**Hand-over after the visit to the pathology lab**

They want a benchtop digital slide scanner for stained tissue in brightfield. Technicians fill it in the afternoon and want pictures by morning. We expect to build 120 a year.

**What it handles**
- 150 glass slides in one loading, run unattended. Slides are 76 × 26 mm to ISO 8037, 0.9 to 1.2 mm thick and about 5.5 g each, with coverslips of 24 × 50 × 0.17 mm, set 3 mm from the end away from the label.
- Waiting batches can be added, and finished ones taken away, without ending the run.
- It takes an overview picture of each slide, then scans anywhere under the coverslip at 20x or 40x. Nobody changes optics by hand.
- Changing one slide for the next takes 25 s at most.
- The glass is irreplaceable. A slide left standing out of its place breaks at about 30 N sideways, and transport must not break it.

**What it fits**
- The main camera is a C-mount type (1 inch × 32, flange distance 17.526 mm, about 90 g) with its own USB 3 lead. Service must be able to change it with the covers on.
- Power comes from an outside adapter, 24 V and 3 A.
- The space is 800 mm wide, 600 deep and 520 high, including everything that sticks out. Two people carry it, so 30 kg at most.

**How it is used**
- It stands on an ordinary bench, with other machines running and people leaning on it. Pictures at 40x must stay sharp.
- People rest a hand on the front while loading: allow 100 N.
- It works indoors, in a dry room: IP20.
- A jammed slide must be reachable at the scanning place without taking off the main cover or the camera.

## Design

## 150 slides do not fit in one row

At a pitch of 4.3 mm, 150 slides make a row of 645 mm. I split them into six magazines of 25. Each is 114 mm long and 31 mm high, so six stack to 186 mm.

| Choice | Alternative | Why it loses |
|---|---|---|
| Two stacks with a trough between them | Carousel with radial slides | 645 mm round the inside gives 205 mm diameter, 357 mm over the slides, four times the depth of a magazine. Waiting and finished slides share one ring, which has to stop for each batch |
| Slides on edge, microscope lying across | Slides flat, microscope upright | Lamp to camera is 496 mm. On a base 34 mm high that is 530 mm, over the 520 allowed |
| Camera outside the hood | Camera under the hood | Changing it would mean opening the covers |
| Mechanism leaning 30° to the user | Upright stacks | Leaning magazines rest on two open front rails. Upright ones need guiding behind too, and then go in only from the top |

The stack centres are 176 mm apart. Full magazines come down on the left, pass the arm in the middle and rise on the right, so batches join at one stack and leave at the other.

## Lowering one magazine and holding the rest

Six full magazines weigh about 6 × (25 × 5.5 g + 70 g) = 1.25 kg, or 12 N. Pins on four gears under each stack carry them at a radius of 16 mm. Half a turn lowers one magazine to the floor while the opposite pins catch the next.

Single-start worms drive the 40-tooth gears. Their lead angle is atan(1/12) = 4.8°, so friction holds the stack without a brake. Twenty worm turns at 400 rpm take 3 s. The driver limits the torque to 0.05 N·m: 0.05 × 40 × about 0.38 efficiency / 0.016 m = 48 N at the pins. The servomotor is rated at 0.1 N·m. Two acetal pawls hold the output stack while no pin does.

## Feeding without breaking glass

Two 18-tooth gears drive the magazine's rack. They stand 22 pitches (69 mm) apart along a 113 mm rack, so one takes over before the other lets go. The current limit gives 0.02 N·m × 18 × 0.38 / 0.009 m = 15 N, half of what breaks a slide.

The arm's fingers bracket the slide and travel 100 mm. An M8 spindle at 2400 rpm gives 40 × 1.25 = 50 mm/s straight from the motor. A wrap spring between them slips at about 0.013 N·m, an estimated 12 N at the arm, in both directions. Feed and lift run only while a sensor sees the arm at home.

## Reaching the whole coverslip

From the loading place, the optical axis needs 21.2 to 71.2 mm of long travel; the stage has 72. Up and down from the loading height it needs ±12 mm and has ±14. Miniature rail guides and lead screws of 2 mm pitch serve both axes. Each axis ends on hard stops, and there are no encoders.

An acetal clip holds the slide. Its spring gives 6 N × 11/22.5 = 3 N at the jaw, over a pad and clear of the coverslip. A fixed cam opens it at the loading place.

The holder's window stands 0.9 mm outside the coverslip, below and at the far end, and widens at 45° from 0.4 mm behind the slide. There the light cone of a 1.2 mm slide reaches 1.2 × 0.43 + 0.4 × 0.75 = 0.82 mm to each side. A window only 0.5 mm outside below and 0.8 mm at the end, widening from 0.6 mm behind, would shade the lowest 0.4 mm and the last 0.1 mm even on a 1.0 mm slide.

## Focusing in steps of 0.15 µm

A stepper turns an eccentric of 0.3 mm against a table on two leaf springs. At 12,800 microsteps a turn, the largest step is 2π × 0.3/12,800 = 0.15 µm. A sliding guide would add stick-slip at that scale. The leaves are 0.2 mm thick and 23 mm long between clamps; stress at full stroke is 3 × 193,000 × 0.2 × 0.3/23² = 66 MPa.

Slides of 0.9 to 1.2 mm focus at +0.25 to −0.05 mm, inside the ±0.3 stroke. On a 1.0 mm slide the 40x clears the coverslip by 0.10 mm at full stroke. On a 1.2 mm slide it would touch, so both objectives have sprung noses.

A geared disc carries the 20x and 40x. Its stepper gives up to 0.22 × 96/20 = 1.06 N·m, against an estimated 0.3 N·m to leave the detent.

## Keeping the bench out of the picture

Trough, stage and optics share one 12 mm milled plate on four rubber isolators. The covers stand on the base. The 42 mm camera tube passes through a 54 mm hole, which leaves 6 mm all round. The camera's 5 mm lead passes there too, so on that side only about 1 mm of sway is free. A steel guard runs round above the camera.

Two stays under the apron carry a hand on the front. At a corner, one of them takes up to 100 N. Bending there is 100 × 26 / (10 × 10²/6) = 16 MPa.

## Pieces at 120 machines a year

Only the magazines, 720 a year at six to a machine (five are drawn), pay for a mould.

| Pieces | Material | Process, and what it asks |
|---|---|---|
| Hood, apron | ABS, 4 mm | Vacuum formed; walls lean at least 3° |
| Deck, bar | PA12 | Sintered; ribs and pockets without tools |
| Magazine | ABS | Injection moulded; 0.6° draft, side slide for the rack |
| Optical plate, trough plates, brackets, saddle, upright, slide holder, focus table and head | Aluminium 6061-T6 | Milled, anodised; dowels locate the optics |
| Optical tubes and rings | Aluminium 6061-T6 | Turned, anodised |
| Worms, pinions | Brass C360 | Turned; threads chased or teeth hobbed |
| Lifting gears, feed gears, idlers | Acetal | Turned, hobbed; run dry |
| Carriage, rocking plate, clip, pawls | Acetal | Milled |
| Worm shafts | Stainless 303 | Bright bar, cross-drilled, ground |
| Slide arm / focus leaves | Stainless 304 / 301 | Laser cut |
| Base, panel / supports | Aluminium 5052 / steel S235 | Laser cut; panel and supports bent |
| Lids, diffuser | Acrylic | Laser cut |
| Hatch | ABS | Laser cut, laid hot over a form |
| Guard, lid catch | Stainless 304 | Bent from rod and wire |
| Eccentric, clip cam, axles / anvil, detent seats, clutch sleeve | Stainless 303 / 420 | Turned, the anvil milled; 420 is hardened |

Bought parts are motors, guides, bearings, sensors, lenses, objectives and cameras.

## Leads and supply

Leads pass the optical plate through split bushes, with free loops to the stage and focus table. Motors draw at most 3 × 0.25 + 0.3 = 1.05 A behind a 1.25 A fuse. Sensors, lights and converters draw 0.31 A behind 0.5 A.

## Building and reaching it

The trough is built on its dowels and bolted to the optical plate. Arm, stage, focus unit and illuminator follow. The plate goes on its isolators and the base, then come the front cover, hood, bar and camera.  A hatch of 240 × 175 mm in the hood opens with four screws.

## Verdict on each target

The model still lacks the changes that this table asks for before release: the sensors that halt the stage and the lift, the bay covers with their switches, the notch for the camera's lead, and a window or arm's stop that suits the foam's give.

| Target | Verdict |
|---|---|
| 150 slides | Met: 6 × 25 |
| Pictures by morning | Not shown. At the 25 s allowed, 150 changes take about an hour; the scan time has to be worked out from the field's size, the stained area and the time per field |
| Batches added and removed | Met while the lift rests |
| Overview picture | To be tested; a preview camera and backlight face the loading place |
| Whole coverslip | Travel met: it reaches it all. The holder's window leaves 0.9 mm for the 0.82 mm of the light cone on a 1.2 mm slide, but full light at the far end isn't shown: the arm stops on foam, whose give carries the slide further in. That give has to be worked out, and the window or the arm's stop changed to suit |
| 20x and 40x without hands | Met: 1.06 N·m at the disc against about 0.3 N·m at the detent |
| 25 s slide change | To be tested. Four arm strokes of 2 s, two stage runs of up to 3.6 s and short moves make about 16 s, or 23 s when the magazine changes too. The arm's creep onto its stops comes on top |
| No broken slide | Missed at the lift and the stage. Feed 15 N, arm about 12 N, both to be tested. The lift can push 48 N and the stage 120 N, where 30 N break a slide; both rely on the arm's sensors, which don't see the glass. Before release one sensor must halt the stage while glass stands between it and the magazine, and others the lift while a slide stands out behind either stack. Their places and leads have to be worked out: the rear lift shaft runs under the gap behind the magazine, and behind each stack a beam has to cover all 25 slots |
| Camera change, covers on | Met: three set screws and two plugs |
| 24 V, 3 A | Met: 1.36 A |
| 800 × 600 × 520 mm | Met: 700 × 530 × 460 over guard and hood, with 70 mm left behind for the plugs |
| 30 kg | Met: 26 kg |
| Sharp at 40x on a shared bench | To be tested, also during loading, as the magazines' rails stand on the optical plate. The camera's lead nearly bridges the gap to the hood, whose hole needs a notch for it |
| 100 N on the front | Stays met; formed cover and glued tabs to be tested. Open for the bar: a hand there bears on the isolated plate through the rails. Their strength and the plate's sway have to be worked out |
| IP20 | Missed at the loading bays. Vents are 6 mm and floor slots 8 mm wide, but open bays let fingers reach the lifting pins, which push up to 48 N. Before release each bay needs a cover over its whole stack, with a switch that cuts the lift motor while it is open; its room round six magazines has to be worked out |
| Jammed slide reachable | Met through the hatch: its frame leaves about 210 × 130 mm for a hand, some 230 mm from the optical axis |

design.py (build123d, millimetres) builds the pieces and their assembly, and ends with product, the parts list, where each made piece names the folder of its shop programs. Its other words: bodies: what moves as one, the first standing still; joins: how the copies of a body hold; joints: a tree, each at 0 in the pose drawn; stops: copies that meet at the end of a range; couples: gears, screws, belts and cables; followers: pushed along until they touch; plucks: bent aside at the tip; springs: their two ends; cables: drawn only; order: each copy with the way it comes from, and how far; show: about six seconds of the product at work; pushed: stays until it is moved on; limbs: a latch, tab or flap that bends as part of its piece; yearly: how many are made in a year; spec: the ratings, loads, sizes and flows of such a product; drives: what moves each axis; tools: tool points with their payload. Part 1 of 5:

FILE: design.py
"""Benchtop digital slide scanner for 150 slides, brightfield version."""

import math
from collections import defaultdict
from contextlib import contextmanager
from functools import cache

from build123d import *


# ---------------------------------------------------------------- covers, in the frame of the bench
SKIRT_Z = 24
WALL = 4
HOOD_HALF, HOOD_BOW_R, HOOD_BOW_Y, HOOD_LEAN = 260, 340, 65, 8.8
ARCH_Y, ARCH_Z, ARCH_R = 78, 287, 173
HOOD_DRAFT = 3  # rear wall
HOOD_EDGE_R = 7
BROW_Z, BROW_HALF = 272.5, 173.5  # lower edge of the hood's front
SEAM_Y, SEAM_LEAN = -62, 7.3
APRON_HALF, APRON_LEAN, APRON_TAPER = 235, 12.7, 4
APRON_Y, APRON_BOW_R, APRON_BOW_LEAN = -265, 375, 11
COLLAR_Y, COLLAR_R = -234, 370
TUBE_HOLE_D = 54
GUARD_D, GUARD_Z, GUARD_HALF, GUARD_TIP, GUARD_BEND_R = 6, 285, 62, -436, 24
PAD_TOP_Z, PAD_LENGTH, PAD_D, PAD_HEIGHT, PAD_SOCKET = 226, 66, 18, 12, 24
PAD_ROD_LIFT, PAD_SCREWS = 6.5, (-34, -46)

BOSS_WIDTH, BOSS_DEPTH, BOSS_HEIGHT, BOSS_SCREW = 16, 24, 22, 15  # bonded inside the skirt
HOOD_BOSS_YS, APRON_BOSS_Y = (-10, 160), -90
STAY_X, STAY_Z, STAY_T, STAY_SCREWS = 184, 12, 10, (-48, -64)
TAB_T, TAB_WIDTH = 5, 12
VENT_D, VENT_PITCH, VENT_ZS = 6, 30, (150, 180, 210)  # in the rear wall
PORT_HALF, PORT_TOP = 104, 94  # the hood's notch round the rear panel
HATCH_ANGLE, HATCH_SPAN, HATCH_HALF, HATCH_R, HATCH_GAP = 40, 29, 120, 25, 0.8  # in the rear of the arch: degrees up from level
HATCH_LAP, HATCH_FRAME_T, HATCH_SCREW_ANGLE = 15, 8, 17  # the frame reaches so far under hood and hatch

# ---------------------------------------------------------------- base and electrics
BASE_Z, BASE_T, BASE_FRONT, BASE_REAR = 26, 8, -185, 255
BASE_TOP = BASE_Z + BASE_T
FEET = [(s * x, y) for s in (-1, 1) for x, y in ((188, -105), (180, 205))]
SUPPORT_X, SUPPORT_T, SUPPORT_BEND_R = 136, 4, 5
SUPPORT_SCREWS = [(118, y) for y in (-30, 85, 195)]
ISOLATOR_X, ISOLATOR_YS, ISOLATOR_D, ISOLATOR_H = 160, (-5, 285), 25, 15
PANEL_Y, PANEL_HALF, PANEL_TOP, PANEL_T, PORT_Z = 254, 118, 102, 2, 70
PANEL_SCREWS = [(x, 241) for x in (-108, 108)]
INLET_X, SWITCH_X, FUSE_XS, USB_XS = 88, 60, (30, 6), (-50, -20, -84)
STANDOFF_H, BOARD_T, BOARD_HOLE_INSET = 10, 1.6, 4.5
BOARDS = {  # centre, size, and the sockets that the harness plugs into
    "Power board": ((54, 180), (96, 60), {"inlet": (10, 21), "bus 1": (-27, -21), "bus 2": (-2, -21), "bus 3": (23, -21)}),
    "Controller board": ((-54, 172), (96, 76), {"usb": (0, 30), "bus": (25, -30), "lamp": (-25, -30), "backlight": (-3, -30)}),
    "Stepper board": ((54, 75), (100, 120), {"bus": (0, 53), "focus": (-33, -52), "changer": (-11, -52), "short": (11, -52), "long": (33, -52),
                                             "focus home": (-40, 38), "index": (-40, 26), "trigger": (-40, 14), "short home": (40, 38), "long home": (40, 26)}),
    "Feeder board": ((-54, 65), (100, 100), {"bus": (0, 43), "feed": (-29, -41), "arm": (0, -41), "lift": (29, -41), "input": (-41, 30), "output": (-41, 18),
                                             "arm home": (-41, 6), "phase": (41, 30), "slot": (41, 18), "arm end": (41, 6)}),
}

# ---------------------------------------------------------------- the mechanism leans toward the user
# Its frame starts in the middle of the trough's floor: x across, y up the slope, z along the rails.
TILT = 30
MACHINE = Location((0, -88, 149), (TILT, 0, 0))
LEDGE_Z, DECK_Z, DECK_REAR = 83, 110, 55
DECK_HALF, DECK_DRAFT, DECK_WALL, DECK_GAP = 185, 9, 3, 0.4
DECK_SCREWS = [(s * x, y) for s in (-1, 1) for x, y in ((168, 25), (168, -35), (70, -85))]
BAY_FRONT, BAY_REAR, BAY_INNER, BAY_OUTER, RIM_X = -47, 43, 27, 156, 172
SHELF_Z, RIB_X, RIB_YS, RIB_T = 95, 164, (21, 35), 4  # the step in each bay's outer wall, and the upright ribs on it
WELL_INNER, WELL_OUTER, WELL_FRONT, WELL_R = (14, 26), (166, 14), -14, 6  # x and rear of the wells in which fingers reach a magazine's ends
LID_FROM, LID_TO, LID_FRONT, LID_Z, LID_T, LID_HINGE_Y, LID_OPEN = 25.5, 162.5, -26, 104, 5, 47.5, 122
LID_PINS = [(x, 28) for x in (34, 146)]  # they end flush, so that a rising stack lifts the lid without catching
CATCH_WIRE, CATCH_FOOT, CATCH_HALF, CATCH_HEIGHT, CATCH_Y, CATCH_LEAN, CATCH_SUNK = 1.4, 18, 24.3, 32, 49, 28, 8
LID_STUD_R, LID_END_PLAY = 26, 0.2  # the stud's distance from the hinge
BAR_Y, BAR_Z, BAR_LENGTH, BAR_DEPTH, BAR_END_H, BAR_MID_H = -36, 242, 307, 23, 10, 22
BAR_SOCKET, BAR_SCREW_Z = 8, 4.5  # screwed from behind, so that the front cover comes off
STACK_X = 88
RAIL_LEG, RAIL_T, RAIL_FOOT_Z, RAIL_PLAY, RAIL_SCREW_ZS = 16, 3, 34, 0.5, (43, 55)

# Slides are 76 x 26 x 1 to ISO 8037.
SLIDE_L, SLIDE_W, SLIDE_T = 76, 26, 1
COVER_L, COVER_W, COVER_T, COVER_MARGIN = 50, 24, 0.17, 3  # coverslip no. 1.5 to ISO 8255, and its distance from the slide's far end
MAG_LENGTH, MAG_HEIGHT, MAG_WALL, MAG_SHOULDER_Z, MAG_DRAFT = 114, 31, 3, 24, 0.6
MAG_REAR, MAG_STOP = 40.5, -36.3
MAG_REBATE = 1.3  # the end walls are so much thinner above the shoulder: the fork passes them by 1.1 at the first and last slot
SLOTS, SLOT_PITCH, SLOT_WIDTH = 25, 4.3, 1.5
LUG_FROM, LUG_TO, LUG_TIP, LUG_RAMP, PAWL_LUG_HALF = 16.5, 41, 43.5, 0.4, 3.5
RUNNER_XS, RUNNER_TOP, RAMP_DROP = (43.6, 47), 14, 1.8
RACK_Y, RACK_Z, RACK_FACE = -39.5, 19, 5
RACK_ROOT = 1.5  # behind the pitch line: a magazine that leans forward comes down with its front wall clear of the feed gear

# Optical plate and trough
PLATE_Z, PLATE_T, PLATE_HALF, PLATE_YS = -60, 12, 182, (-62, 310)
GROMMETS = {"trough": (0, 0), "front right": (105, 100), "rear right": (112, 264), "rear left": (-32, 278), "front left": (-75, 85)}
GROMMET_HOLE, GROMMET_BORE, GROMMET_PCD = 30, 24, 16
TROUGH_HALF, SIDE_T, SIDE_BOTTOM, FRONT_TOP, REAR_TOP, TOWER_HALF, TOWER_TOP = 44, 12, -4, 62, 70, 24, 76
END_X, END_T, END_TOP, END_FOOT_YS = 146, 10, 33, (-42, 42)
FLOOR_HALF, FLOOR_T, FLOOR_SCREW_Y, FLOOR_SENSOR_Y = 37, 8, 20, 24
SIDE_SCREW_ZS, SIDE_DOWEL_ZS, FLOOR_DOWEL_Y = (6, 24), (-0.5, 15), 30
DOWEL_D, DOWEL_L, LONG_DOWEL_L, DOWEL_TIGHT, DOWEL_SLIP = 3, 10, 16, 2.97, 3.02  # dowels ISO 2338, and their reamed holes
PAWL_WIDTH, PAWL_T, PAWL_GAP, PAWL_BARB_ZS, PAWL_ROOT_ZS = 6, 1.8, 0.2, (25.5, 30.8), (53, 62)

# Gearing, module 1 throughout
MODULE, BACKLASH, GEAR_FACE = 1, 0.12, 6
LIFT_TEETH, PINION_TEETH, IDLER_TEETH, FEED_TEETH, DISC_TEETH = 40, 20, 32, 18, 96
WORM_PITCH_D, WORM_LENGTH, WORM_NECK, HUB_D, HUB_LENGTH = 12, 14, 4, 14, 7
CROSS_PIN_D, CROSS_PIN_L, RIGGING_D, RIGGING_R = 2, 12, 3, 9  # a rod through the rigging holes of gear and plate times each lifting gear as it meets its worm
WORM_LEAD = math.pi * MODULE
WORM_ANGLE = math.degrees(math.atan(MODULE / WORM_PITCH_D))
LIFT_Z, LIFT_PAIR, LIFT_THROW, LIFT_PIN_D, LIFT_PIN_L, LIFT_PIN_TIP, POCKET_DEPTH = 14.1, 21.5, 16, 3, 8, 41.4, 6.1
LIFT_XS = [s * STACK_X + p * LIFT_PAIR for s in (-1, 1) for p in (-1, 1)]
LIFT_HANDS = (-1, 1, 1, -1)  # neighbours counter-rotate; the output end runs in reverse
LIFT_SHAFT_Y, LIFT_SHAFT_Z = TROUGH_HALF + POCKET_DEPTH - 0.05 - GEAR_FACE / 2, LIFT_Z - (LIFT_TEETH * MODULE + WORM_PITCH_D) / 2
LIFT_MOTOR_Z = LIFT_SHAFT_Z - math.sqrt(((PINION_TEETH + IDLER_TEETH) * MODULE) ** 2 - LIFT_SHAFT_Y ** 2)
IDLER_Y, IDLER_Z = LIFT_SHAFT_Y / 2, (LIFT_SHAFT_Z + LIFT_MOTOR_Z) / 2
STACK_Z = LIFT_Z + LIFT_THROW + LIFT_PIN_D / 2
FEED_X, FEED_Y = 11 * WORM_LEAD, RACK_Y - FEED_TEETH * MODULE / 2  # 22 pitches apart, so that one gear takes over from the other
FEED_SHAFT_Y, FEED_SHAFT_Z = FEED_Y - (FEED_TEETH * MODULE + WORM_PITCH_D) / 2, RACK_Z + RACK_FACE / 2
FEED_MOTOR_ANGLE, FEED_BLOCK_X, FEED_BLOCK_SCREW = 234, -9, 10.5
# A feed gear's pin is a slip fit under a set screw. Gripped in a recess and drawn down by 9.6, it frees a worn gear, and is still 1.8 short of the lift shaft.
FEED_PIN_L, FEED_PIN_TOP, FEED_PIN_SCREW_Z, RECESS_HALF, RECESS_ZS, RECESS_DEPTH = 26, 28.5, 12.5, 7, (-1, 8), 10
SHAFT_D, SHAFT_PLAY, LIFT_SHAFT_LENGTH, FEED_SHAFT_LENGTH, BUSH_D = 6, 0.05, 336, 216, 8
SHAFT_END_X = END_X + END_T + 14  # where a worm shaft's driven end stands
SERVO_D, SERVO_LENGTH, SERVO_PCD, SERVO_PILOT, SERVO_SHAFT = 32, 74, 26, 16, 24

# Slide arm, as it stands retracted
ARM_STROKE, ARM_T, BEAM_ZS, FINGER_Z, FINGER_GAP, FINGER_WIDTH = 100, 3, (43, 51), 24.8, (-37.3, 40.3), 3
ARM_SCREW_YS, ARM_LUG_X, PIVOT_Y, PIVOT_Z, DOG = (-38, -31.5), -6.5, -25, 46.5, (3.5, 36)
PIVOT_D, PIVOT_L, PIVOT_PLAY, PIVOT_HUB_R = 4, 9, 0.05, 3.5  # for the rocking plate and the slide clip
BUFFER_D, BUFFER_T, HOME_PAD_D, HOME_PAD_H = 10, 2, 10, 2  # foam at the far end; at home two pads of the carriage meet the front plate
CARRIAGE_Y, CARRIAGE_LENGTH, CARRIAGE_HALF, CARRIAGE_ZS = HOME_PAD_H - TROUGH_HALF, 23, 17, (51, 73)
SPINDLE_Z, ROD_X, ROD_Z, ROD_SCREW_Y = 63, 11, 61, -52
POST_Y, POST_T, POST_XS = CARRIAGE_Y + CARRIAGE_LENGTH + ARM_STROKE + BUFFER_T, 10, (16, 40)
SPACER_X, SPACER_Z, SPACER_LENGTH, ARM_MOTOR_PLATE_T, ARM_MOTOR_PCD = 18.5, 69, 25, 3, 17
CLUTCH_D, CLUTCH_WIRE, CLUTCH_TURNS, CLUTCH_GAP, CLUTCH_SHOULDER = 10, 0.5, 6, 70, 8.5  # the gap is the angle between the spring's tangs
CLUTCH_DISC_D, DRIVE_PIN_D, DRIVE_PIN_L, DRIVE_PIN_R = 18, 2, 12, 7
BACKLIGHT_ZS = (5, 27)
LOAD_Y = FINGER_GAP[0] + ARM_STROKE + 0.1  # the slide's label end when it sits in the stage

# Stage, at the loading place
OPTIC_Y, OPTIC_Z = 157, 16
LONG_TRAVEL, SHORT_TRAVEL, LEAD = 72, 14, 2
RELEASE = 6  # the stage drops so far to leave the arm's fingers and shut the clip; it stands there
LONG_X, LONG_RAIL_YS, LONG_RAIL_SCREWS = 19.5, (153, 303), (165.5, 240.5, 265.5, 290.5)
SADDLE_XS, SADDLE_YS, SADDLE_ZS, SADDLE_TAIL_XS = (5, 85), (183, 228), (-47, -39), (0, 33)
LONG_BLOCK, LONG_BLOCK_STEEL, SHORT_BLOCK, SHORT_BLOCK_STEEL = (27, 45.4, 13), 32.4, (20, 39.9, 10), 29.9  # MGN12H and MGN9H, and the steel between their end caps
LONG_SCREW_X, LONG_NUT_Y, LONG_MOTOR_Y, STOP_X, STOP_D = 52, 189, 166, 72, 6
NUT_LIFT, NUT_T, NUT_SCREW = 17, 8, 8
SHORT_SCREW_Y, SHORT_Z, SHORT_RAIL_SPAN, MOTOR_PLATE_T = 228, -2, 62, 6  # the short stage's screw lies midway between its two rails
SHORT_RAIL_YS = (SHORT_SCREW_Y - SHORT_RAIL_SPAN / 2, SHORT_SCREW_Y + SHORT_RAIL_SPAN / 2)
SHORT_RAIL_W, SHORT_RAIL_L, SHORT_RAIL_PITCH, RAIL_END_GAP = 9, 70, 20, 2
UPRIGHT_XS, UPRIGHT_YS, UPRIGHT_TOP = (14.5, 24.5), (183, 273), SHORT_Z + SHORT_RAIL_L / 2 + RAIL_END_GAP
UPRIGHT_SCREW_YS, UPRIGHT_GAP, UPRIGHT_WEB_Z, RAIL_SHOULDER = (189, 203, 253, 267), 30, -27, 1
HOLDER_BACK, HOLDER_FRONT, HOLDER_TOP, HOLDER_RELIEF, LEDGE_X, LEDGE_RAMP_Y = 4.5, 57, 20, 0.3, -1.3, 65
NEAR_PAD_Y, FAR_PAD_Y, FAR_PAD_Z, SLIDE_STOP_Y = 80, 136.7, 9, LOAD_Y + SLIDE_L + 1.5
WINDOW_YS, WINDOW_Z, WINDOW_R, FLARE_X = (82, FAR_PAD_Y), 3.1, 1, 0.9  # behind FLARE_X it opens at 45 degrees; the condenser's cone has 37
TAIL_HALF, TAIL_END, HORN_WIDTH, HORN_REACH = 14, 271, 12, UPRIGHT_TOP - SHORT_Z - SHORT_TRAVEL  # the holder's horns are its stops
HOME_FLAG, HOME_FLAG_D, HOME_FLAG_L = (181, 13), 6, 12
KEEL_X, KEEL_YS, KEEL_ZS = 12.5, (65, 180), (-32, -20)
CLIP_Y, CLIP_PIVOT, CLIP_XS, CLIP_JAW_Z, CLIP_NOSE = 72.5, (2, -15), (-4.2, -1.6), 7.5, (-6.2, -35)
CLIP_SPRING_D, CLIP_SPRING_WIRE, CLIP_SPRING_LENGTH = 5.6, 0.6, 11  # 6 N, which is 3 N at the jaw
CLIP_CAM_X, CLIP_CAM_D, CLIP_CAM_STEM, CLIP_CAM_ZS, CLIP_CAM_ANGLE = -10.3, 10, 7.2, (-34.7, -32.7), 28
NEMA_SIDE, NEMA_LENGTH, NEMA_HOLES, NEMA_PILOT = 42, 34, 31, 22  # NEMA 17

# Focus and objective changer
PARFOCAL, OBJECTIVE_THREAD, OBJECTIVE_PITCH, CHANGER_R, DISC_T, DETENT_R = 45, 27, 0.75, 26, 8, 43  # M27 x 0.75
# A shim under each objective is picked at assembly to take up what the stack of parts strays by; slides of 0.9 to 1.2 then focus at +0.25 to -0.05.
DISC_X, SHIM_T, STOP_GAP = -46, 0.35, 0.35  # at the stop screw the 40x is still 0.05 short of the coverslip
SEAT_D, SEAT_T, SEAT_SHANK, DIMPLE_D, DIMPLE_ANGLE, BALL_D = 7, 1, 4, 2.6, 120, 3.5
INDEX_R, INDEX_PIN_D, INDEX_PIN_L, INDEX_PIN_OUT = 30, 4, 8, 1.2
CHANGER_Y, CHANGER_Z = OPTIC_Y + CHANGER_R * math.sqrt(0.5), OPTIC_Z + CHANGER_R * math.sqrt(0.5)
CHANGER_MOTOR_Y = CHANGER_Y + (DISC_TEETH + PINION_TEETH) * MODULE / 2
HEAD_XS, HEAD_SCREW_YS = (DISC_X - 26, DISC_X - 10), (170, 194)
HUB_FLANGE, HUB_SHOULDER, HUB_END, HUB_WASHER_T = 1.1, 0.9, 30, 2  # bearings F688
TABLE_XS, TABLE_YS, TABLE_ZS = (HEAD_XS[1] - 60, HEAD_XS[1]), (150, 240), (-27, -17)
LEAF_YS, LEAF_T, LEAF_SCREW_YS, LEAF_DOWEL_YS, CLAMP_T, CLAMP_H = (150, 214), 0.2, (158, 182, 206), (164, 200), 3, 10
FOCUS_X, FOCUS_Y, FOCUS_Z, FOCUS_MOTOR_Y, ECCENTRICITY = -86, 231, -38.5, 252, 0.3
ECCENTRIC_Y, ECCENTRIC_D, FLAG_D, FLAG_T = FOCUS_Y + 9.5, 12.6, 18, 6
ANVIL_XS = (FOCUS_X + 9.5, FOCUS_X + 21.5)
SPRING_POST_XS, SPRING_D, SPRING_WIRE, SPRING_SEAT = (-48, -38), 8, 0.8, 3

# Optics
LENS_D, LENS_T, RING_T = 25, 6, 3
ASPHERE_R, ASPHERE_CONIC, CROWN_D = 9.1, -0.58, 21.8  # f 17.5; with its focus in the specimen the condenser gives an aperture of 0.6
HOLDER_XS, TUBE_FROM, TUBE_LENS_X, TUBE_THREAD, FLANGE_PCD = (-170, -150), -86, -158, 36, 43
CAMERA_TUBE_D, LOCK_X, CLAMP_X, ADAPTER_X, CAMERA_X, RING_THREAD = 42, -253, -261, -269, -307, 40
C_MOUNT_D, C_MOUNT_PITCH = 25.4, 25.4 / 32  # C-mount, 1 inch x 32
CONDENSER_D, CONDENSER_XS, LAMP_STAND_XS = 32, (5, 100), (92, 104)
SINK_SIDE, SINK_DEPTH, SINK_POCKET, SINK_SCREW, LED_BOARD, LED_SCREW = 48, 24, 10, 20, 28, 10.5
DIFFUSER_SIZE, DIFFUSER_T, DIFFUSER_PLAY = (31.6, 39.6), 2, 0.2
PREVIEW_XS, PREVIEW_Y = (-170, -162), 92
SENSOR_D, SENSOR_PITCH, SENSOR_LENGTH = 5, 0.5, 25


# ================================================================ helpers
PITCH = {2: 0.4, 2.5: 0.45, 3: 0.5, 4: 0.7, 5: 0.8, 6: 1.0, 8: 1.25}  # ISO metric, coarse
CLEARANCE = {2: 2.4, 2.5: 2.9, 3: 3.4, 4: 4.5, 5: 5.5, 6: 6.6, 8: 9}
PX, NX, PY, NY, PZ, NZ = (1, 0, 0), (-1, 0, 0), (0, 1, 0), (0, -1, 0), (0, 0, 1), (0, 0, -1)
SIDES = (-1, 1)
FROM_BASE = (Align.CENTER, Align.CENTER, Align.MIN)


def sin(degrees):
    return math.sin(math.radians(degrees))


def cos(degrees):
    return math.cos(math.radians(degrees))


def tan(degrees):
    return math.tan(math.radians(degrees))


def at(point, way=PZ, x_way=None):
    """A place whose z points along way."""
    return Plane(origin=point, z_dir=way, x_dir=x_way).location


def ring_of(count, radius, start=0):
    return [(radius * cos(start + 360 * k / count), radius * sin(start + 360 * k / count)) for k in range(count)]


def block(xs, ys, zs, mode=Mode.ADD):
    """A box between two limits on each axis."""
    with Locations((min(xs), min(ys), min(zs))):
        Box(*(abs(b - a) for a, b in (xs, ys, zs)), align=Align.MIN, mode=mode)


def rod(point, way, d, length, mode=Mode.ADD):
    with Locations(at(point, way)):
        Cylinder(d / 2, length, align=FROM_BASE, mode=mode)


def outline(plane, corners, mode=Mode.ADD):
    """A sketch through corners (u, v), or (u, v, radius) where one is rounded."""
    with BuildSketch(plane) as sketch:
        Polygon(*[c[:2] for c in corners], align=None)
        for u, v, radius in (c for c in corners if len(c) == 3):
            fillet(sketch.vertices().sort_by_distance((u, v, 0))[0], radius)
    return sketch.sketch


def prism(axis, limits, corners, mode=Mode.ADD):
    """An outline extruded between two limits on an axis; corners are (y, z) for x, (x, z) for y and (x, y) for z."""
    low, high = sorted(limits)
    plane, way = {"x": (Plane.YZ.offset(low), PX), "y": (Plane.XZ.offset(-low), PY), "z": (Plane.XY.offset(low), PZ)}[axis]
    extrude(outline(plane, corners), amount=high - low, dir=way, mode=mode)


def bevelled(axis, limits, corners):
    """A lead-in, cut away along an axis."""
    prism(axis, limits, corners, Mode.SUBTRACT)


def flared(xs, ys, zs, radius):
    """A window's relief, which widens at 45 degrees along x."""
    ends = [outline(Plane.YZ.offset(x), rounded((ys[0] - k, ys[1] + k), (zs[0] - k, zs[1] + k), radius + k)) for x, k in zip(xs, (0, xs[1] - xs[0]))]
    loft(ends, ruled=True, mode=Mode.SUBTRACT)


def rounded(us, vs, radius):
    """The corners of a rounded rectangle."""
    return [(us[0], vs[0], radius), (us[1], vs[0], radius), (us[1], vs[1], radius), (us[0], vs[1], radius)]


def turned(profile, mode=Mode.ADD):
    """Revolves corners (diameter, z) about z."""
    revolve(outline(Plane.XZ, [(d / 2, z) for d, z in profile]), Axis.Z, mode=mode)


def drill_point(d, depth):
    with Locations((0, 0, depth)):
        Cone(d / 2, 0, 0.3 * d, align=FROM_BASE, mode=Mode.SUBTRACT)


def drilled(points, way, d, depth, blind=False, cbore=None, csink=None):
    """Holes from points along way; cbore is (diameter, depth), csink a diameter at 90 degrees."""
    with Locations(*[at(p, way) for p in points]):
        Cylinder(d / 2, depth, align=FROM_BASE, mode=Mode.SUBTRACT)
        if blind:
            drill_point(d, depth)
        if cbore:
            Cylinder(cbore[0] / 2, cbore[1], align=FROM_BASE, mode=Mode.SUBTRACT)
        if csink:
            Cone(csink / 2, d / 2, (csink - d) / 2, align=FROM_BASE, mode=Mode.SUBTRACT)


def reamed(points, way, d, depth, through=True, lead_in=True):
    """H7 holes, with a lead-in but for thin strip; a blind one is drilled 0.6 deeper."""
    with Locations(*[at(p, way) for p in points]):
        Cylinder(d / 2, depth, align=FROM_BASE, mode=Mode.SUBTRACT)
        if lead_in:
            Cone(d / 2 + 0.3, d / 2, 0.3, align=FROM_BASE, mode=Mode.SUBTRACT)
        if not through:
            Cylinder(d / 2 - 0.1, depth + 0.6, align=FROM_BASE, mode=Mode.SUBTRACT)
            drill_point(d - 0.2, depth + 0.6)


def tapped(points, way, d, depth, through=False, pitch=None):
    """Threads at their major diameter; a blind one is drilled three pitches deeper."""
    pitch = pitch or PITCH[d]
    with Locations(*[at(p, way) for p in points]):
        Cylinder(d / 2, depth, align=FROM_BASE, mode=Mode.SUBTRACT)
        if not through:
            Cylinder((d - pitch) / 2, depth + 3 * pitch, align=FROM_BASE, mode=Mode.SUBTRACT)


def cleared(points, way, size, depth, sunk=0, flush=False):
    """Clearance holes for screws of that size: counterbored by sunk, or countersunk."""
    drilled(points, way, CLEARANCE[size], depth, cbore=(1.5 * size + 2, sunk) if sunk else None, csink=2.24 * size if flush else None)


def bored(points, way, d, depth):
    """H7 seats with a flat floor and a lead-in."""
    with Locations(*[at(p, way) for p in points]):
        Cylinder(d / 2, depth, align=FROM_BASE, mode=Mode.SUBTRACT)
        Cone(d / 2 + 0.3, d / 2, 0.3, align=FROM_BASE, mode=Mode.SUBTRACT)


def sensor_hole(points, way, depth):
    tapped(points, way, SENSOR_D, depth, through=True, pitch=SENSOR_PITCH)


def dowel_holes(points, way, d, depth=DOWEL_L / 2):
    """Blind, for a dowel that goes in by depth."""
    reamed(points, way, d, depth + 0.5, through=False)


def nema_holes(u, v):
    return [(u + a * NEMA_HOLES / 2, v + b * NEMA_HOLES / 2) for a in SIDES for b in SIDES]


def gear_outline(teeth, plane=Plane.XY):
    """Involute teeth of 20 degrees, the first one on x."""
    pitch = teeth * MODULE / 2
    base, root, tip = pitch * cos(20), pitch - 1.25 * MODULE, pitch + MODULE
    roll = lambda r: math.degrees(math.tan(math.acos(base / r)) - math.acos(base / r))
    half = lambda r: math.degrees((math.pi * MODULE - 2 * BACKLASH) / 4 / pitch) + roll(pitch) - roll(max(r, base))
    start, edges = max(root, base), []
    for k in range(teeth):
        spot = lambda r, side, turn=360 * k / teeth: (r * cos(turn + side * half(r)), r * sin(turn + side * half(r)))
        for side in SIDES:
            edges.append(Edge.make_three_point_arc(spot(start, side), spot((start + tip) / 2, side), spot(tip, side)))
            if start > root:
                edges.append(Edge.make_line(spot(root, side), spot(start, side)))
        edges += [Edge.make_three_point_arc(spot(tip, -1), spot(tip, 0), spot(tip, 1)), Edge.make_line(spot(root, 1), spot(root, -1, 360 * (k + 1) / teeth))]
    face = Face(Wire(edges))
    return plane * (face if face.normal_at().Z > 0 else -face)


def flange_section(a, b, angle, length, t, r):
    """A bend and its flange across the web's edge from a to b; a positive angle folds up."""
    out, s, angle = (Vector(b) - Vector(a)).normalized().cross(Vector(PZ)), math.copysign(1, angle), abs(angle)
    spot = lambda radius, turn, run=0: (radius * sin(turn) + run * cos(turn), (t + r if s > 0 else -r) - s * radius * cos(turn) + s * run * sin(turn))
    with BuildSketch(Plane(origin=(*a, 0), x_dir=out, z_dir=out.cross(Vector(PZ)))) as sketch:
        with BuildLine():
            for radius in (r, r + t):
                ThreePointArc(spot(radius, 0), spot(radius, angle / 2), spot(radius, angle))
            Polyline(spot(r, angle), spot(r, angle, length), spot(r + t, angle, length), spot(r + t, angle))
            Line(spot(r, 0), spot(r + t, 0))
        make_face()
    return sketch.sketch


def folded(corners, t, r, flanges):
    """A web in the xy plane, anticlockwise, with flanges (from, to, angle, length) on its edges."""
    prism("z", (0, t), corners)
    for a, b, angle, length in flanges:
        run = Vector(b) - Vector(a)
        extrude(flange_section(a, b, angle, length, t, r), amount=run.length, dir=run.normalized())


def wire_along(path, d):
    """Round stock swept along a path."""
    with BuildSketch(Plane(origin=path @ 0, z_dir=path % 0)) as section:
        Circle(d / 2)
    sweep(section.sketch, path=path)


def filleted_path(corners, radii):
    """Straights through corners, joined by bends of these radii."""
    edges, last = [], Vector(corners[0])
    for before, corner, after, radius in zip(*(map(Vector, corners[k:]) for k in range(3)), radii):
        come, go = (corner - before).normalized(), (after - corner).normalized()
        setback = radius * tan(come.get_angle(go) / 2)
        if (corner - come * setback - last).length > 1e-6:
            edges.append(Edge.make_line(last, corner - come * setback))
        last = corner + go * setback
        edges.append(Edge.make_tangent_arc(corner - come * setback, come, last))
    return Wire([*edges, Edge.make_line(last, corners[-1])])


# ================================================================ covers
OPTIC = (MACHINE * Pos(0, OPTIC_Y, OPTIC_Z)).position  # the optical axis, seen from the bench
SEAM = Plane(origin=(0, SEAM_Y, SKIRT_Z), x_dir=PX, z_dir=(0, cos(SEAM_LEAN), sin(SEAM_LEAN)))
HOOD_REAR = Plane(origin=(0, ARCH_Y + ARCH_R * cos(HOOD_DRAFT), ARCH_Z + ARCH_R * sin(HOOD_DRAFT)), x_dir=PX, z_dir=(0, cos(HOOD_DRAFT), sin(HOOD_DRAFT)))


def hood_axis(side):
    """The axis of the leaning cylinder that forms one side of the hood."""
    return Plane(origin=(side * (HOOD_HALF - HOOD_BOW_R / cos(HOOD_LEAN)), HOOD_BOW_Y, SKIRT_Z), x_dir=(-side * cos(HOOD_LEAN), 0, -sin(HOOD_LEAN)),
                 z_dir=(-side * sin(HOOD_LEAN), 0, cos(HOOD_LEAN)))


def on_hood(side, y, z, inset=0):
    """The plane that touches a side of the hood: z points out, y up the wall."""
    axis, radius = hood_axis(side), HOOD_BOW_R - inset
    across = (y - HOOD_BOW_Y) / radius
    out = -axis.x_dir * math.sqrt(1 - across ** 2) + Vector(0, across, 0)
    foot = axis.origin + out * radius
    return Plane(origin=foot + axis.z_dir * ((z - foot.Z) / axis.z_dir.Z), x_dir=axis.z_dir.cross(out), z_dir=out)


def apron_side(side, inset=0):
    out = Vector(side, -tan(APRON_TAPER), tan(APRON_LEAN)).normalized()
    return Plane(origin=Vector(side * APRON_HALF, SEAM_Y, SKIRT_Z) - out * inset, z_dir=out)


@cache
def hood_body(inset=0, floor=SKIRT_Z):
    radius, reach = ARCH_R - inset, ARCH_Z - floor
    ends = [(ARCH_Y + s * radius * cos(HOOD_DRAFT), ARCH_Z + radius * sin(HOOD_DRAFT)) for s in SIDES]
    feet = [(y + s * (z - floor) * tan(HOOD_DRAFT), floor) for s, (y, z) in zip(SIDES, ends)]
    with BuildPart() as body:
        with BuildSketch(Plane.YZ):
            with BuildLine():
                ThreePointArc(ends[0], (ARCH_Y, ARCH_Z + radius), ends[1])
                Polyline(ends[1], feet[1], feet[0], ends[0])
            make_face()
        extrude(amount=2 * HOOD_HALF, both=True)
        for side in SIDES:
            with Locations(hood_axis(side)):
                Cylinder(HOOD_BOW_R - inset, 5 * reach, mode=Mode.INTERSECT)
        fillet([e for e in body.edges() if abs(e.center().X) > 100 and e.center().Z > floor + 1], HOOD_EDGE_R - inset)
    return body.part


@cache
def apron_body(inset=0, floor=SKIRT_Z):
    lean = Vector(0, sin(APRON_BOW_LEAN), cos(APRON_BOW_LEAN))
    with BuildPart() as body:
        block((-300, 300), (-320, SEAM_Y + 30 - inset), (floor, 320))
        with Locations(at((0, APRON_Y + APRON_BOW_R / cos(APRON_BOW_LEAN), SKIRT_Z), lean, NX)):
            Cylinder(APRON_BOW_R - inset, 900, mode=Mode.INTERSECT)
        for side in SIDES:
            split(bisect_by=apron_side(side, inset), keep=Keep.BOTTOM)
        split(bisect_by=Plane(MACHINE).offset(LEDGE_Z - inset), keep=Keep.BOTTOM)
        split(bisect_by=Plane(origin=(0, SEAM_Y + 25 - inset, SKIRT_Z), z_dir=(0, cos(HOOD_DRAFT), sin(HOOD_DRAFT))), keep=Keep.BOTTOM)
        fillet([e for e in body.edges() if e.center().Z > floor + 1], WALL + 1 - inset)
    return body.part


def deck_body(inset=0):
    bench = MACHINE.inverse()
    with BuildPart() as body:
        slope = (DECK_Z - LEDGE_Z) * tan(DECK_DRAFT)
        for z, half in ((LEDGE_Z, DECK_HALF - inset), (DECK_Z, DECK_HALF - inset - slope)):
            with BuildSketch(Plane.XY.offset(z)):
                Polygon((-half + 7, -140), (half - 7, -140), (half, DECK_REAR), (-half, DECK_REAR), align=None)
        loft(ruled=True)
        with Locations(bench * at((0, COLLAR_Y + COLLAR_R, 200), PZ, NX)):
            Cylinder(COLLAR_R - inset, 300, mode=Mode.INTERSECT)
    return body.part


def wall_frame(plane):
    """On a cover's inner wall: x points out level, z up."""
    return at(plane.origin, PZ, (plane.z_dir.X, plane.z_dir.Y, 0))


def apron_boss_place(side):
    wall = apron_side(side, WALL)
    x = wall.origin.X - (wall.z_dir.Y * (APRON_BOSS_Y - wall.origin.Y) + wall.z_dir.Z * (BASE_TOP - wall.origin.Z)) / wall.z_dir.X
    return wall_frame(Plane(origin=(x, APRON_BOSS_Y, BASE_TOP), z_dir=wall.z_dir))


def stay_place(side):
    """On the bench, under the inner edge of the apron's bow: x points out."""
    radius, lean = APRON_BOW_R - WALL, APRON_BOW_LEAN
    depth = math.sqrt(radius ** 2 - STAY_X ** 2)
    return at((side * STAY_X, APRON_Y + (APRON_BOW_R - depth) / cos(lean), 0), PZ, (side * STAY_X, -depth * cos(lean), 0))


HOOD_BOSSES = [wall_frame(on_hood(side, y, BASE_TOP, WALL)) for side in SIDES for y in HOOD_BOSS_YS]
APRON_BOSSES = [apron_boss_place(side) for side in SIDES]
PADS = [on_hood(-1, OPTIC.Y + side * GUARD_HALF, PAD_TOP_Z) for side in SIDES]
TAB_LEAN = math.degrees(math.atan(tan(APRON_BOW_LEAN) * math.sqrt(1 - (STAY_X / APRON_BOW_R) ** 2)))
OPENING_SIDE = [(BAY_OUTER + 1, BAY_FRONT - 1, 7), (BAY_OUTER + 1, WELL_FRONT - 6, 4), (WELL_OUTER[0] + 1, WELL_FRONT - 1, 7), (WELL_OUTER[0] + 1, WELL_OUTER[1] + 1, 7),
                (BAY_OUTER + 1, WELL_OUTER[1] + 6, 4), (BAY_OUTER + 1, 150, 7)]
APRON_OPENING = OPENING_SIDE + [(-x, *rest) for x, *rest in OPENING_SIDE[::-1]]
CATCH_PLACE = Location((0, CATCH_Y, DECK_Z), (-CATCH_LEAN, 0, 0))
BROW = (BROW_Z - SKIRT_Z) / cos(SEAM_LEAN)  # up the seam
VENTS = [HOOD_REAR.from_local_coords((k * VENT_PITCH, (HOOD_REAR.origin.Z - z) / cos(HOOD_DRAFT), 0)) for z in VENT_ZS for k in range(-4, 5)]
HOOD_PORT = rounded((-PORT_HALF, PORT_HALF), (0, PORT_TOP), 8)
HATCH = Location((0, ARCH_Y, ARCH_Z), (HATCH_ANGLE - 90, 0, 0))  # on the arch's axis; z points out through the hatch
HATCH_OPENING = rounded(*[(-half - HATCH_GAP, half + HATCH_GAP) for half in (HATCH_HALF, ARCH_R * sin(HATCH_SPAN))], HATCH_R)
HATCH_SCREWS = [Rot(a * HATCH_SCREW_ANGLE, 0, 0) * Pos(s * (HATCH_HALF - HATCH_LAP / 2), 0, ARCH_R) for s in SIDES for a in SIDES]


def make_hood():
    with BuildPart() as hood:
        add(hood_body())
        add(hood_body(WALL, 0), mode=Mode.SUBTRACT)
        with Locations(SEAM):
            Box(4 * HOOD_HALF, 2 * BROW, 100, align=(Align.CENTER, Align.CENTER, Align.MAX), mode=Mode.SUBTRACT)
        extrude(outline(SEAM, rounded((-BROW_HALF, BROW_HALF), (-BROW, BROW), 6.5)), amount=WALL, both=True, mode=Mode.SUBTRACT)
        drilled([(on_hood(-1, OPTIC.Y, OPTIC.Z).origin.X - 8, OPTIC.Y, OPTIC.Z)], PX, TUBE_HOLE_D, 22)
        prism("y", (PANEL_Y - 10, PANEL_Y + 30), HOOD_PORT, Mode.SUBTRACT)
        extrude(outline(Plane(HATCH).offset(ARCH_R + 1), HATCH_OPENING), amount=-ARCH_R / 4, mode=Mode.SUBTRACT)
        drilled(VENTS, -HOOD_REAR.z_dir, VENT_D, WALL + 0.5)
        for pad in PADS:
            cleared([pad.from_local_coords((0, y, 0.1)) for y in PAD_SCREWS], -pad.z_dir, 3, WALL + 1)
    return hood.part


def hatch_span(wider):
    return HATCH_SPAN + math.degrees(wider / ARCH_R)


def arch_patch(inner, outer, wider=0, mode=Mode.ADD):
    """Sheet that is rolled to the arch, and wider than the hatch by so much all round."""
    half, span = HATCH_HALF + wider, hatch_span(wider)
    with BuildPart(mode=Mode.PRIVATE) as patch:
        revolve(outline(Plane.XZ.rotated((-span, 0, 0)), [(-half, inner), (half, inner), (half, outer), (-half, outer)]), Axis.X, 2 * span)
        fillet(patch.edges().filter_by(lambda e: abs(e.length - (outer - inner)) < 0.01), HATCH_R + wider)
    add(patch.part, mode=mode)


def make_hatch():
    """A hand reaches stage, clip and objectives through it, while hood and camera stay on. It takes a key to open, as the stage moves behind it."""
    with BuildPart() as hatch:
        arch_patch(ARCH_R - WALL, ARCH_R)
        for screw in map(Plane, HATCH_SCREWS):
            cleared([screw.origin], -screw.z_dir, 4, WALL + 0.1)
    return hatch.part


def make_hatch_frame():
    """Bonded inside the hood: the hatch lies flush on it, and it keeps light and dust out of the seam."""
    outer = ARCH_R - WALL
    with BuildPart() as frame:
        arch_patch(outer - HATCH_FRAME_T, outer, HATCH_LAP)
        arch_patch(outer - HATCH_FRAME_T - 1, outer + 1, -HATCH_LAP, Mode.SUBTRACT)
        for screw in map(Plane, HATCH_SCREWS):
            drilled([screw.offset(-WALL).origin], -screw.z_dir, 5, HATCH_FRAME_T + 0.1)
    return frame.part


def make_apron():
    with BuildPart() as apron:
        add(apron_body())
        add(apron_body(WALL, 0), mode=Mode.SUBTRACT)
        split(bisect_by=SEAM, keep=Keep.BOTTOM)
        extrude(outline(Plane(MACHINE).offset(LEDGE_Z + 1), APRON_OPENING), amount=-WALL - 2, mode=Mode.SUBTRACT)
        drilled([(MACHINE * Pos(x, y, LEDGE_Z)).position for x, y in DECK_SCREWS], -Plane(MACHINE).z_dir, 3.4, WALL + 0.1)
    return apron.part


def make_deck():
    """Collar, crescent, both bays, and the hump that covers the slide arm."""
    pin_z, wall_y = LID_Z + LID_T / 2, DECK_REAR - DECK_WALL
    with BuildPart() as deck:
        add(deck_body())
        fillet(deck.edges().filter_by(lambda e: e.center().Z > LEDGE_Z + 1 and e.center().Y < 0), 1.5)
        with BuildPart(mode=Mode.SUBTRACT):
            add(deck_body(DECK_WALL))
            block((-200, 200), (-150, BAY_FRONT - DECK_WALL), (LEDGE_Z, DECK_Z - DECK_WALL), Mode.INTERSECT)
        block((-BAY_INNER + DECK_WALL, BAY_INNER - DECK_WALL), (BAY_FRONT - DECK_WALL, BAY_REAR - 8), (LEDGE_Z, LID_Z - DECK_WALL), Mode.SUBTRACT)
        for s in SIDES:
            prism("z", (LEDGE_Z, LID_Z), rounded((s * (WELL_INNER[0] - DECK_WALL), s * 50), (WELL_FRONT - DECK_WALL, WELL_INNER[1] + DECK_WALL), WELL_R + DECK_WALL))
        prism("x", (-BAY_INNER, BAY_INNER), [(BAY_REAR, DECK_Z + 1), (BAY_FRONT + 4, DECK_Z + 1), (BAY_FRONT + 4, DECK_Z), (LID_FRONT - 2, LID_Z, 20),
                                             (BAY_REAR - 2, LID_Z, 9), (BAY_REAR - 2, LID_Z - 12), (BAY_REAR, LID_Z - 12)], Mode.SUBTRACT)
        for s in SIDES:
            prism("z", (LEDGE_Z, DECK_Z), rounded((s * BAY_INNER, s * BAY_OUTER), (BAY_FRONT, wall_y), 1), Mode.SUBTRACT)
            block((s * LID_FROM, s * (BAY_INNER + 2)), (BAY_FRONT, LID_FRONT), (LEDGE_Z, DECK_Z), Mode.SUBTRACT)  # the rails sway with the isolators
            prism("z", (SHELF_Z, DECK_Z), rounded((s * (BAY_OUTER - 20), s * RIM_X), (BAY_FRONT, BAY_REAR), 5), Mode.SUBTRACT)
            for x, y in (WELL_INNER, WELL_OUTER):
                prism("z", (LEDGE_Z, DECK_Z), rounded((s * x, s * STACK_X), (WELL_FRONT, y), WELL_R), Mode.SUBTRACT)
            for y in RIB_YS:  # the lid rests on the front one
                lean = (LID_Z - SHELF_Z) * tan(TILT)
                prism("x", (s * RIB_X, s * RIM_X), [(y, SHELF_Z), (y + RIB_T, SHELF_Z), (y + RIB_T + lean, LID_Z), (y + lean, LID_Z)])
            block((s * (LID_FROM - 0.5), s * (LID_TO + LID_END_PLAY)), (BAY_REAR - 1, wall_y + 1), (LID_Z - 4, DECK_Z), Mode.SUBTRACT)  # room for the lid's heel
            rod((s * (LID_FROM - 5), LID_HINGE_Y, pin_z), (s, 0, 0), 2.3, DECK_HALF, Mode.SUBTRACT)  # for its pins
            prism("y", (-42, -4), [(s * (RIM_X - 1), DECK_Z + 1), (s * (RIM_X - 1), LID_Z), (s * (RIM_X + 2), LID_Z), (s * (RIM_X + 14), LID_Z - 9),
                                   (s * (RIM_X + 14), DECK_Z + 1)], Mode.SUBTRACT)  # finger notch
            with Locations(MACHINE.inverse() * SEAM.location * Pos(s * (RIM_X + 16), 0, -0.3)):  # the hood's edge passes here
                Box(30, 700, 30, align=FROM_BASE, mode=Mode.SUBTRACT)
            block((s * BAY_INNER, s * BAY_OUTER), (wall_y, DECK_REAR), (LEDGE_Z - 10, LEDGE_Z))  # the rear wall reaches below the ledge
        block((-200, 200), (-150, wall_y), (LEDGE_Z, LEDGE_Z + DECK_GAP), Mode.SUBTRACT)
        for s in SIDES:
            block((s * BAY_OUTER, s * 200), (wall_y, DECK_REAR), (LEDGE_Z, LEDGE_Z + DECK_GAP), Mode.SUBTRACT)
        for x, y in DECK_SCREWS:
            rod((x, y, LEDGE_Z), PZ, 9, DECK_Z - LEDGE_Z - 1 if y < BAY_FRONT else 1)
        drilled([(x, y, LEDGE_Z) for x, y in DECK_SCREWS], PZ, 2.3, 10)
        drilled([(CATCH_PLACE * Pos(s * CATCH_FOOT, 0, 1)).position for s in SIDES], -Plane(CATCH_PLACE).z_dir, CATCH_WIRE + 0.1, CATCH_SUNK + 1)
    return deck.part


def make_lid():
    """A clear lid over one bay; turned over, it serves the other."""
    with BuildPart() as lid:
        prism("z", (-LID_T / 2, LID_T / 2), [(LID_FROM, 3.5), (LID_FROM, LID_FRONT - LID_HINGE_Y, 2), (RIM_X - 1, LID_FRONT - LID_HINGE_Y, 2), (RIM_X - 1, -11, 4),
                                             (LID_TO, -11, 1), (LID_TO, 3.5)])
        drilled([(LID_FROM, 0, 0)], PX, 2.1, 10, blind=True)
        drilled([(LID_TO, 0, 0)], NX, 2.1, 10, blind=True)
        drilled([(LID_FROM, -LID_STUD_R, 0)], PX, 2.1, 7, blind=True)
        drilled([(x, y - LID_HINGE_Y, LID_T / 2) for x, y in LID_PINS], NZ, 2.1, LID_T)
        drilled([(x, 2 - LID_HINGE_Y, LID_T / 2) for x, _ in LID_PINS], NZ, 3, LID_T)
    return lid.part


def catch_bends():
    leg = [(CATCH_FOOT, -CATCH_SUNK), (CATCH_FOOT, 4), (CATCH_HALF, 10), (CATCH_HALF, CATCH_HEIGHT)]
    return [(-x, 0, z) for x, z in leg] + [(x, 0, z) for x, z in leg[::-1]], [3] * 6


def make_lid_catch():
    """The stud of a raised lid pushes a leg aside by 0.6 and drops in behind it; 2.5 N at the lid's edge free it."""
    with BuildPart() as catch:
        wire_along(filleted_path(*catch_bends()), CATCH_WIRE)
    return catch.part


RAILS = [(s * STACK_X + hand * (MAG_LENGTH / 2 + RAIL_PLAY + RAIL_T), hand) for s in SIDES for hand in SIDES]  # each angle's heel, and its side of the stack
RAIL_SCREW_X = (RAIL_LEG + RAIL_T) / 2


def rail_section(x, y, hand, play=0):
    a, b, c = -play, RAIL_T + play, RAIL_LEG + play
    return [(x - hand * u, y + v) for u, v in ((a, a), (c, a), (c, b), (b, b), (b, c), (a, c))]

def make_bar():
    half = BAR_LENGTH / 2
    with BuildPart() as bar:
        with BuildSketch(Plane.XZ):
            with BuildLine():
                ThreePointArc((-half, BAR_END_H), (0, BAR_MID_H), (half, BAR_END_H))
                Polyline((half, BAR_END_H), (half, 0), (-half, 0), (-half, BAR_END_H))
            make_face()
        extrude(amount=BAR_DEPTH / 2, both=True)
        fillet(bar.edges().filter_by(GeomType.CIRCLE), 5)
        fillet(bar.edges().filter_by(lambda e: e.center().Z < 0.1 or abs(e.center().X) > half - 2), 2)
        for x, hand in RAILS:
            prism("z", (0, BAR_SOCKET), rail_section(x, -TROUGH_HALF - BAR_Y, hand, 0.15), Mode.SUBTRACT)
        cleared([(x - hand * RAIL_SCREW_X, BAR_DEPTH / 2, BAR_SCREW_Z) for x, hand in RAILS], NY, 3, BAR_DEPTH - 1.5)
    return bar.part


def guard_bends():
    feet = [pad.from_local_coords((0, -PAD_SOCKET, PAD_ROD_LIFT)) for pad in PADS]
    knees = [p + PADS[0].y_dir * ((GUARD_Z - p.Z) / PADS[0].y_dir.Z) for p in feet]
    tips = [Vector(GUARD_TIP, p.Y, GUARD_Z) for p in feet]
    nose = (feet[1].Y - feet[0].Y) / 2
    return [tuple(p - feet[0]) for p in (feet[0], knees[0], *tips, knees[1], feet[1])], [GUARD_BEND_R, nose, nose, GUARD_BEND_R]


def make_guard():
    with BuildPart() as guard:
        wire_along(filleted_path(*guard_bends()), GUARD_D)
    return guard.part


def make_guard_pad():
    with BuildPart() as pad:
        rod((0, 0, PAD_HEIGHT - PAD_D / 2), NY, PAD_D, PAD_LENGTH + PAD_D)
        split(bisect_by=Plane.XY)
        split(bisect_by=Plane(origin=(0, -PAD_LENGTH, 0), z_dir=(0, 1, -1)))
        drilled([(0, 0, PAD_ROD_LIFT)], NY, GUARD_D + 0.1, PAD_SOCKET, blind=True)
        tapped([(0, y, 0) for y in PAD_SCREWS], PZ, 3, 7)
    return pad.part


def cover_boss(lean):
    with BuildPart() as boss:
        prism("y", (-BOSS_WIDTH / 2, BOSS_WIDTH / 2), [(0, 0), (-BOSS_HEIGHT * tan(lean), BOSS_HEIGHT), (-BOSS_DEPTH, BOSS_HEIGHT, 8), (-BOSS_DEPTH, 0)])
        drilled([(-BOSS_SCREW, 0, 0)], PZ, 5, 10, blind=True)
    return boss.part


def make_hood_boss():
    return cover_boss(HOOD_LEAN)


def make_apron_boss():
    return cover_boss(APRON_LEAN)


def make_apron_tab():
    with BuildPart() as tab:
        prism("y", (-TAB_WIDTH / 2, TAB_WIDTH / 2), [(0, STAY_Z - 6, 1.5), (0, SKIRT_Z), (-28 * tan(TAB_LEAN), SKIRT_Z + 28), (-10, SKIRT_Z + 28), (-10, SKIRT_Z),
                                                     (-TAB_T, SKIRT_Z - 3, 4.5), (-TAB_T, STAY_Z - 6, 1.5)])
        cleared([(0, 0, STAY_Z)], NX, 5, TAB_T)
    return tab.part


def make_apron_stay():
    with BuildPart() as stay:
        prism("y", (-STAY_T / 2, STAY_T / 2), [(-TAB_T, STAY_Z - 5), (-TAB_T, STAY_Z + 5), (-26, STAY_Z + 5, 5), (-38, BASE_Z), (-72, BASE_Z), (-72, STAY_Z, 3), (-40, STAY_Z - 5, 20)])
        tapped([(-TAB_T, 0, STAY_Z)], NX, 5, 12)
        tapped([(x, 0, BASE_Z) for x in STAY_SCREWS], NZ, 4, 9)
    return stay.part


# ================================================================ base
def board_holes(name):
    (x, y), size, _ = BOARDS[name]
    return [(x + a * (size[0] / 2 - BOARD_HOLE_INSET), y + b * (size[1] / 2 - BOARD_HOLE_INSET)) for a in SIDES for b in SIDES]


def make_base_plate():
    with BuildPart() as base:
        with BuildSketch():
            with BuildLine():
                for s in SIDES:
                    ThreePointArc((s * 224, SEAM_Y), (s * 250, HOOD_BOW_Y), (s * 190, BASE_REAR))
                    Polyline((0, BASE_FRONT), (s * 208, BASE_FRONT), (s * 216, BASE_FRONT + 10), (s * 224, SEAM_Y))
                Line((-190, BASE_REAR), (190, BASE_REAR))
            make_face()
            with Locations((0, -120)), GridLocations(20, 1, 11, 1):
                SlotOverall(60, 8, rotation=90, mode=Mode.SUBTRACT)  # air comes in here
        extrude(amount=BASE_T)
        top = lambda points: [(p[0], p[1], BASE_T) for p in map(tuple, points)]
        tapped(top(FEET), NZ, 8, BASE_T, through=True)
        tapped(top(PANEL_SCREWS), NZ, 4, BASE_T, through=True)
        tapped(top(p for name in BOARDS for p in board_holes(name)), NZ, 3, BASE_T, through=True)
        cleared(top((s * x, y) for s in SIDES for x, y in SUPPORT_SCREWS), NZ, 5, BASE_T)
        cleared(top((place * Pos(-BOSS_SCREW, 0, 0)).position for place in HOOD_BOSSES + APRON_BOSSES), NZ, 4, BASE_T)
        cleared(top((stay_place(s) * Pos(x, 0, 0)).position for s in SIDES for x in STAY_SCREWS), NZ, 4, BASE_T)
    return base.part


def side_view(y, z):
    """A point of the leaning frame, as (y, z) of the bench."""
    return tuple((MACHINE * Pos(0, y, z)).position)[1:]


SUPPORT_TOP = PLATE_Z - PLATE_T - ISOLATOR_H


def support_sheet(side):
    rise = SUPPORT_T + SUPPORT_BEND_R
    front, rear = side_view(ISOLATOR_YS[0] - 17, SUPPORT_TOP - rise), side_view(ISOLATOR_YS[1] + 17, SUPPORT_TOP - rise)
    toe, heel = (front[0], BASE_TOP + rise), (215, BASE_TOP + rise)
    return [toe, heel, rear, front], SUPPORT_T, SUPPORT_BEND_R, [(toe, heel, -90 * side, 24), (rear, front, 90 * side, 30)]


def support(side):
    """A Z section: the sloping flange points out, the foot in. Its z is the bench's x."""
    across = lambda x: side * (x - SUPPORT_X) + (side < 0) * SUPPORT_T
    with BuildPart() as piece:
        folded(*support_sheet(side))
        prism("z", (0, SUPPORT_T), [(45, 68, 8), (190, 68, 12), (190, 160, 10)], Mode.SUBTRACT)
        cleared([(*side_view(y, SUPPORT_TOP), across(ISOLATOR_X)) for y in ISOLATOR_YS], (sin(TILT), -cos(TILT), 0), 6, SUPPORT_T)
        drilled([(y, BASE_TOP, across(x)) for x, y in SUPPORT_SCREWS], PY, 6.4, SUPPORT_T)
    return piece.part


def make_left_support():
    return support(-1)


def make_right_support():
    return support(1)


def panel_sheet():
    a, b = (-PANEL_HALF, BASE_TOP + 2 * PANEL_T), (PANEL_HALF, BASE_TOP + 2 * PANEL_T)
    return [a, b, (PANEL_HALF, PANEL_TOP, 4), (-PANEL_HALF, PANEL_TOP, 4)], PANEL_T, PANEL_T, [(a, b, 90, 17)]


def make_rear_panel():
    with BuildPart() as panel:
        folded(*panel_sheet())
        with BuildSketch():
            with Locations((SWITCH_X, PORT_Z)):
                Rectangle(19.2, 12.9)
        extrude(amount=PANEL_T, mode=Mode.SUBTRACT)
        for xs, d in (((INLET_X,), 8.2), (FUSE_XS, 12.2), (USB_XS, 18.2)):
            drilled([(x, PORT_Z, 0) for x in xs], PZ, d, PANEL_T)
        cleared([(x, BASE_TOP, PANEL_Y - y) for x, y in PANEL_SCREWS], PY, 4, PANEL_T)
    return panel.part


def bare_board(name):
    (x, y), (width, depth), _ = BOARDS[name]
    with BuildPart() as board:
        prism("z", (0, BOARD_T), rounded((-width / 2, width / 2), (-depth / 2, depth / 2), 2))
        drilled([(u - x, v - y, 0) for u, v in board_holes(name)], PZ, 3.2, BOARD_T)
    return board.part


def make_power_board():
    return bare_board("Power board")


def make_controller_board():
    return bare_board("Controller board")


def make_stepper_board():
    return bare_board("Stepper board")


def make_feeder_board():
    return bare_board("Feeder board")


# ================================================================ optical plate
def middle(limits):
    return sum(limits) / 2


FOOT_SCREWS = {  # M4 from below, into the foot of each unit
    "trough": [(s * (END_X + END_T / 2), y) for s in SIDES for y in END_FOOT_YS],
    "post": [(middle(POST_XS) + s * 6, POST_Y + POST_T / 2) for s in SIDES],
    "long motor": [(LONG_SCREW_X + s * 18, LONG_MOTOR_Y + 4) for s in SIDES],
    "flexure": [(middle(TABLE_XS), middle(LEAF_YS) + s * 22) for s in SIDES],
    "focus motor": [(FOCUS_X + s * 25, FOCUS_MOTOR_Y - 4) for s in SIDES],
    "spring post": [(middle(SPRING_POST_XS), FOCUS_Y + s * 9) for s in SIDES],
    "tube": [(middle(HOLDER_XS), OPTIC_Y + s * 12) for s in SIDES],
    "lamp": [(middle(LAMP_STAND_XS), OPTIC_Y + s * 9) for s in SIDES],
    "preview": [(middle(PREVIEW_XS), PREVIEW_Y + s * 11) for s in SIDES],
}
FOOT_DOWELS = {  # they set each unit on the optical axis, and square to it
    "trough": [(s * (END_X + END_T / 2), s * 28) for s in SIDES],
    "flexure": [(middle(TABLE_XS) + s * 18, middle(LEAF_YS) + s * 16) for s in SIDES],
    "focus motor": [(FOCUS_X + s * 8, FOCUS_MOTOR_Y - 4) for s in SIDES],
    "tube": [(middle(HOLDER_XS), OPTIC_Y + s * 22) for s in SIDES],
    "lamp": [(middle(LAMP_STAND_XS), OPTIC_Y + s * 18) for s in SIDES],
}
RAIL_DOWELS, RAIL_DOWEL_OUT = [(LONG_X - 6 - DOWEL_D / 2, y) for y in (160, 296)], 2.5  # the long rail is pushed against them
FOCUS_HOME = (FOCUS_X, ECCENTRIC_Y - FLAG_T / 2)
STOP_PINS = [(STOP_X, SADDLE_YS[0] - STOP_D / 2), (STOP_X, SADDLE_YS[1] + LONG_TRAVEL + STOP_D / 2)]
LONG_NUT_SCREWS = [(LONG_SCREW_X + s * NUT_SCREW, LONG_NUT_Y) for s in SIDES]


def foot_holes(unit, side=0, dowelled=True):
    tapped([(x, y, PLATE_Z) for x, y in FOOT_SCREWS[unit] if side * x >= 0], PZ, 4, 9)
    if dowelled and unit in FOOT_DOWELS:
        dowel_holes([(x, y, PLATE_Z) for x, y in FOOT_DOWELS[unit] if side * x >= 0], PZ, DOWEL_SLIP)


def make_optical_plate():
    top = lambda points: [(x, y, PLATE_Z) for x, y in points]
    with BuildPart() as plate:
        prism("z", (PLATE_Z - PLATE_T, PLATE_Z), rounded((-PLATE_HALF, PLATE_HALF), PLATE_YS, 22))
        for x, y in GROMMETS.values():
            rod((x, y, PLATE_Z), NZ, GROMMET_HOLE, PLATE_T, Mode.SUBTRACT)
        cleared(top(p for unit in FOOT_SCREWS.values() for p in unit), NZ, 4, PLATE_T)
        tapped(top((s * ISOLATOR_X, y) for s in SIDES for y in ISOLATOR_YS), NZ, 6, PLATE_T, through=True)
        tapped(top((LONG_X, y) for y in LONG_RAIL_SCREWS), NZ, 3, 8)
        reamed(top([*STOP_PINS, (CLIP_CAM_X, CLIP_Y)]), NZ, STOP_D - 0.03, PLATE_T)
        dowel_holes(top(p for unit in FOOT_DOWELS.values() for p in unit), NZ, DOWEL_TIGHT)
        dowel_holes(top(RAIL_DOWELS), NZ, DOWEL_TIGHT, DOWEL_L - RAIL_DOWEL_OUT)
        sensor_hole(top([FOCUS_HOME]), NZ, PLATE_T)
        drilled(top(LONG_NUT_SCREWS), NZ, 9, PLATE_T)  # a driver reaches the nut bracket through these
    return plate.part
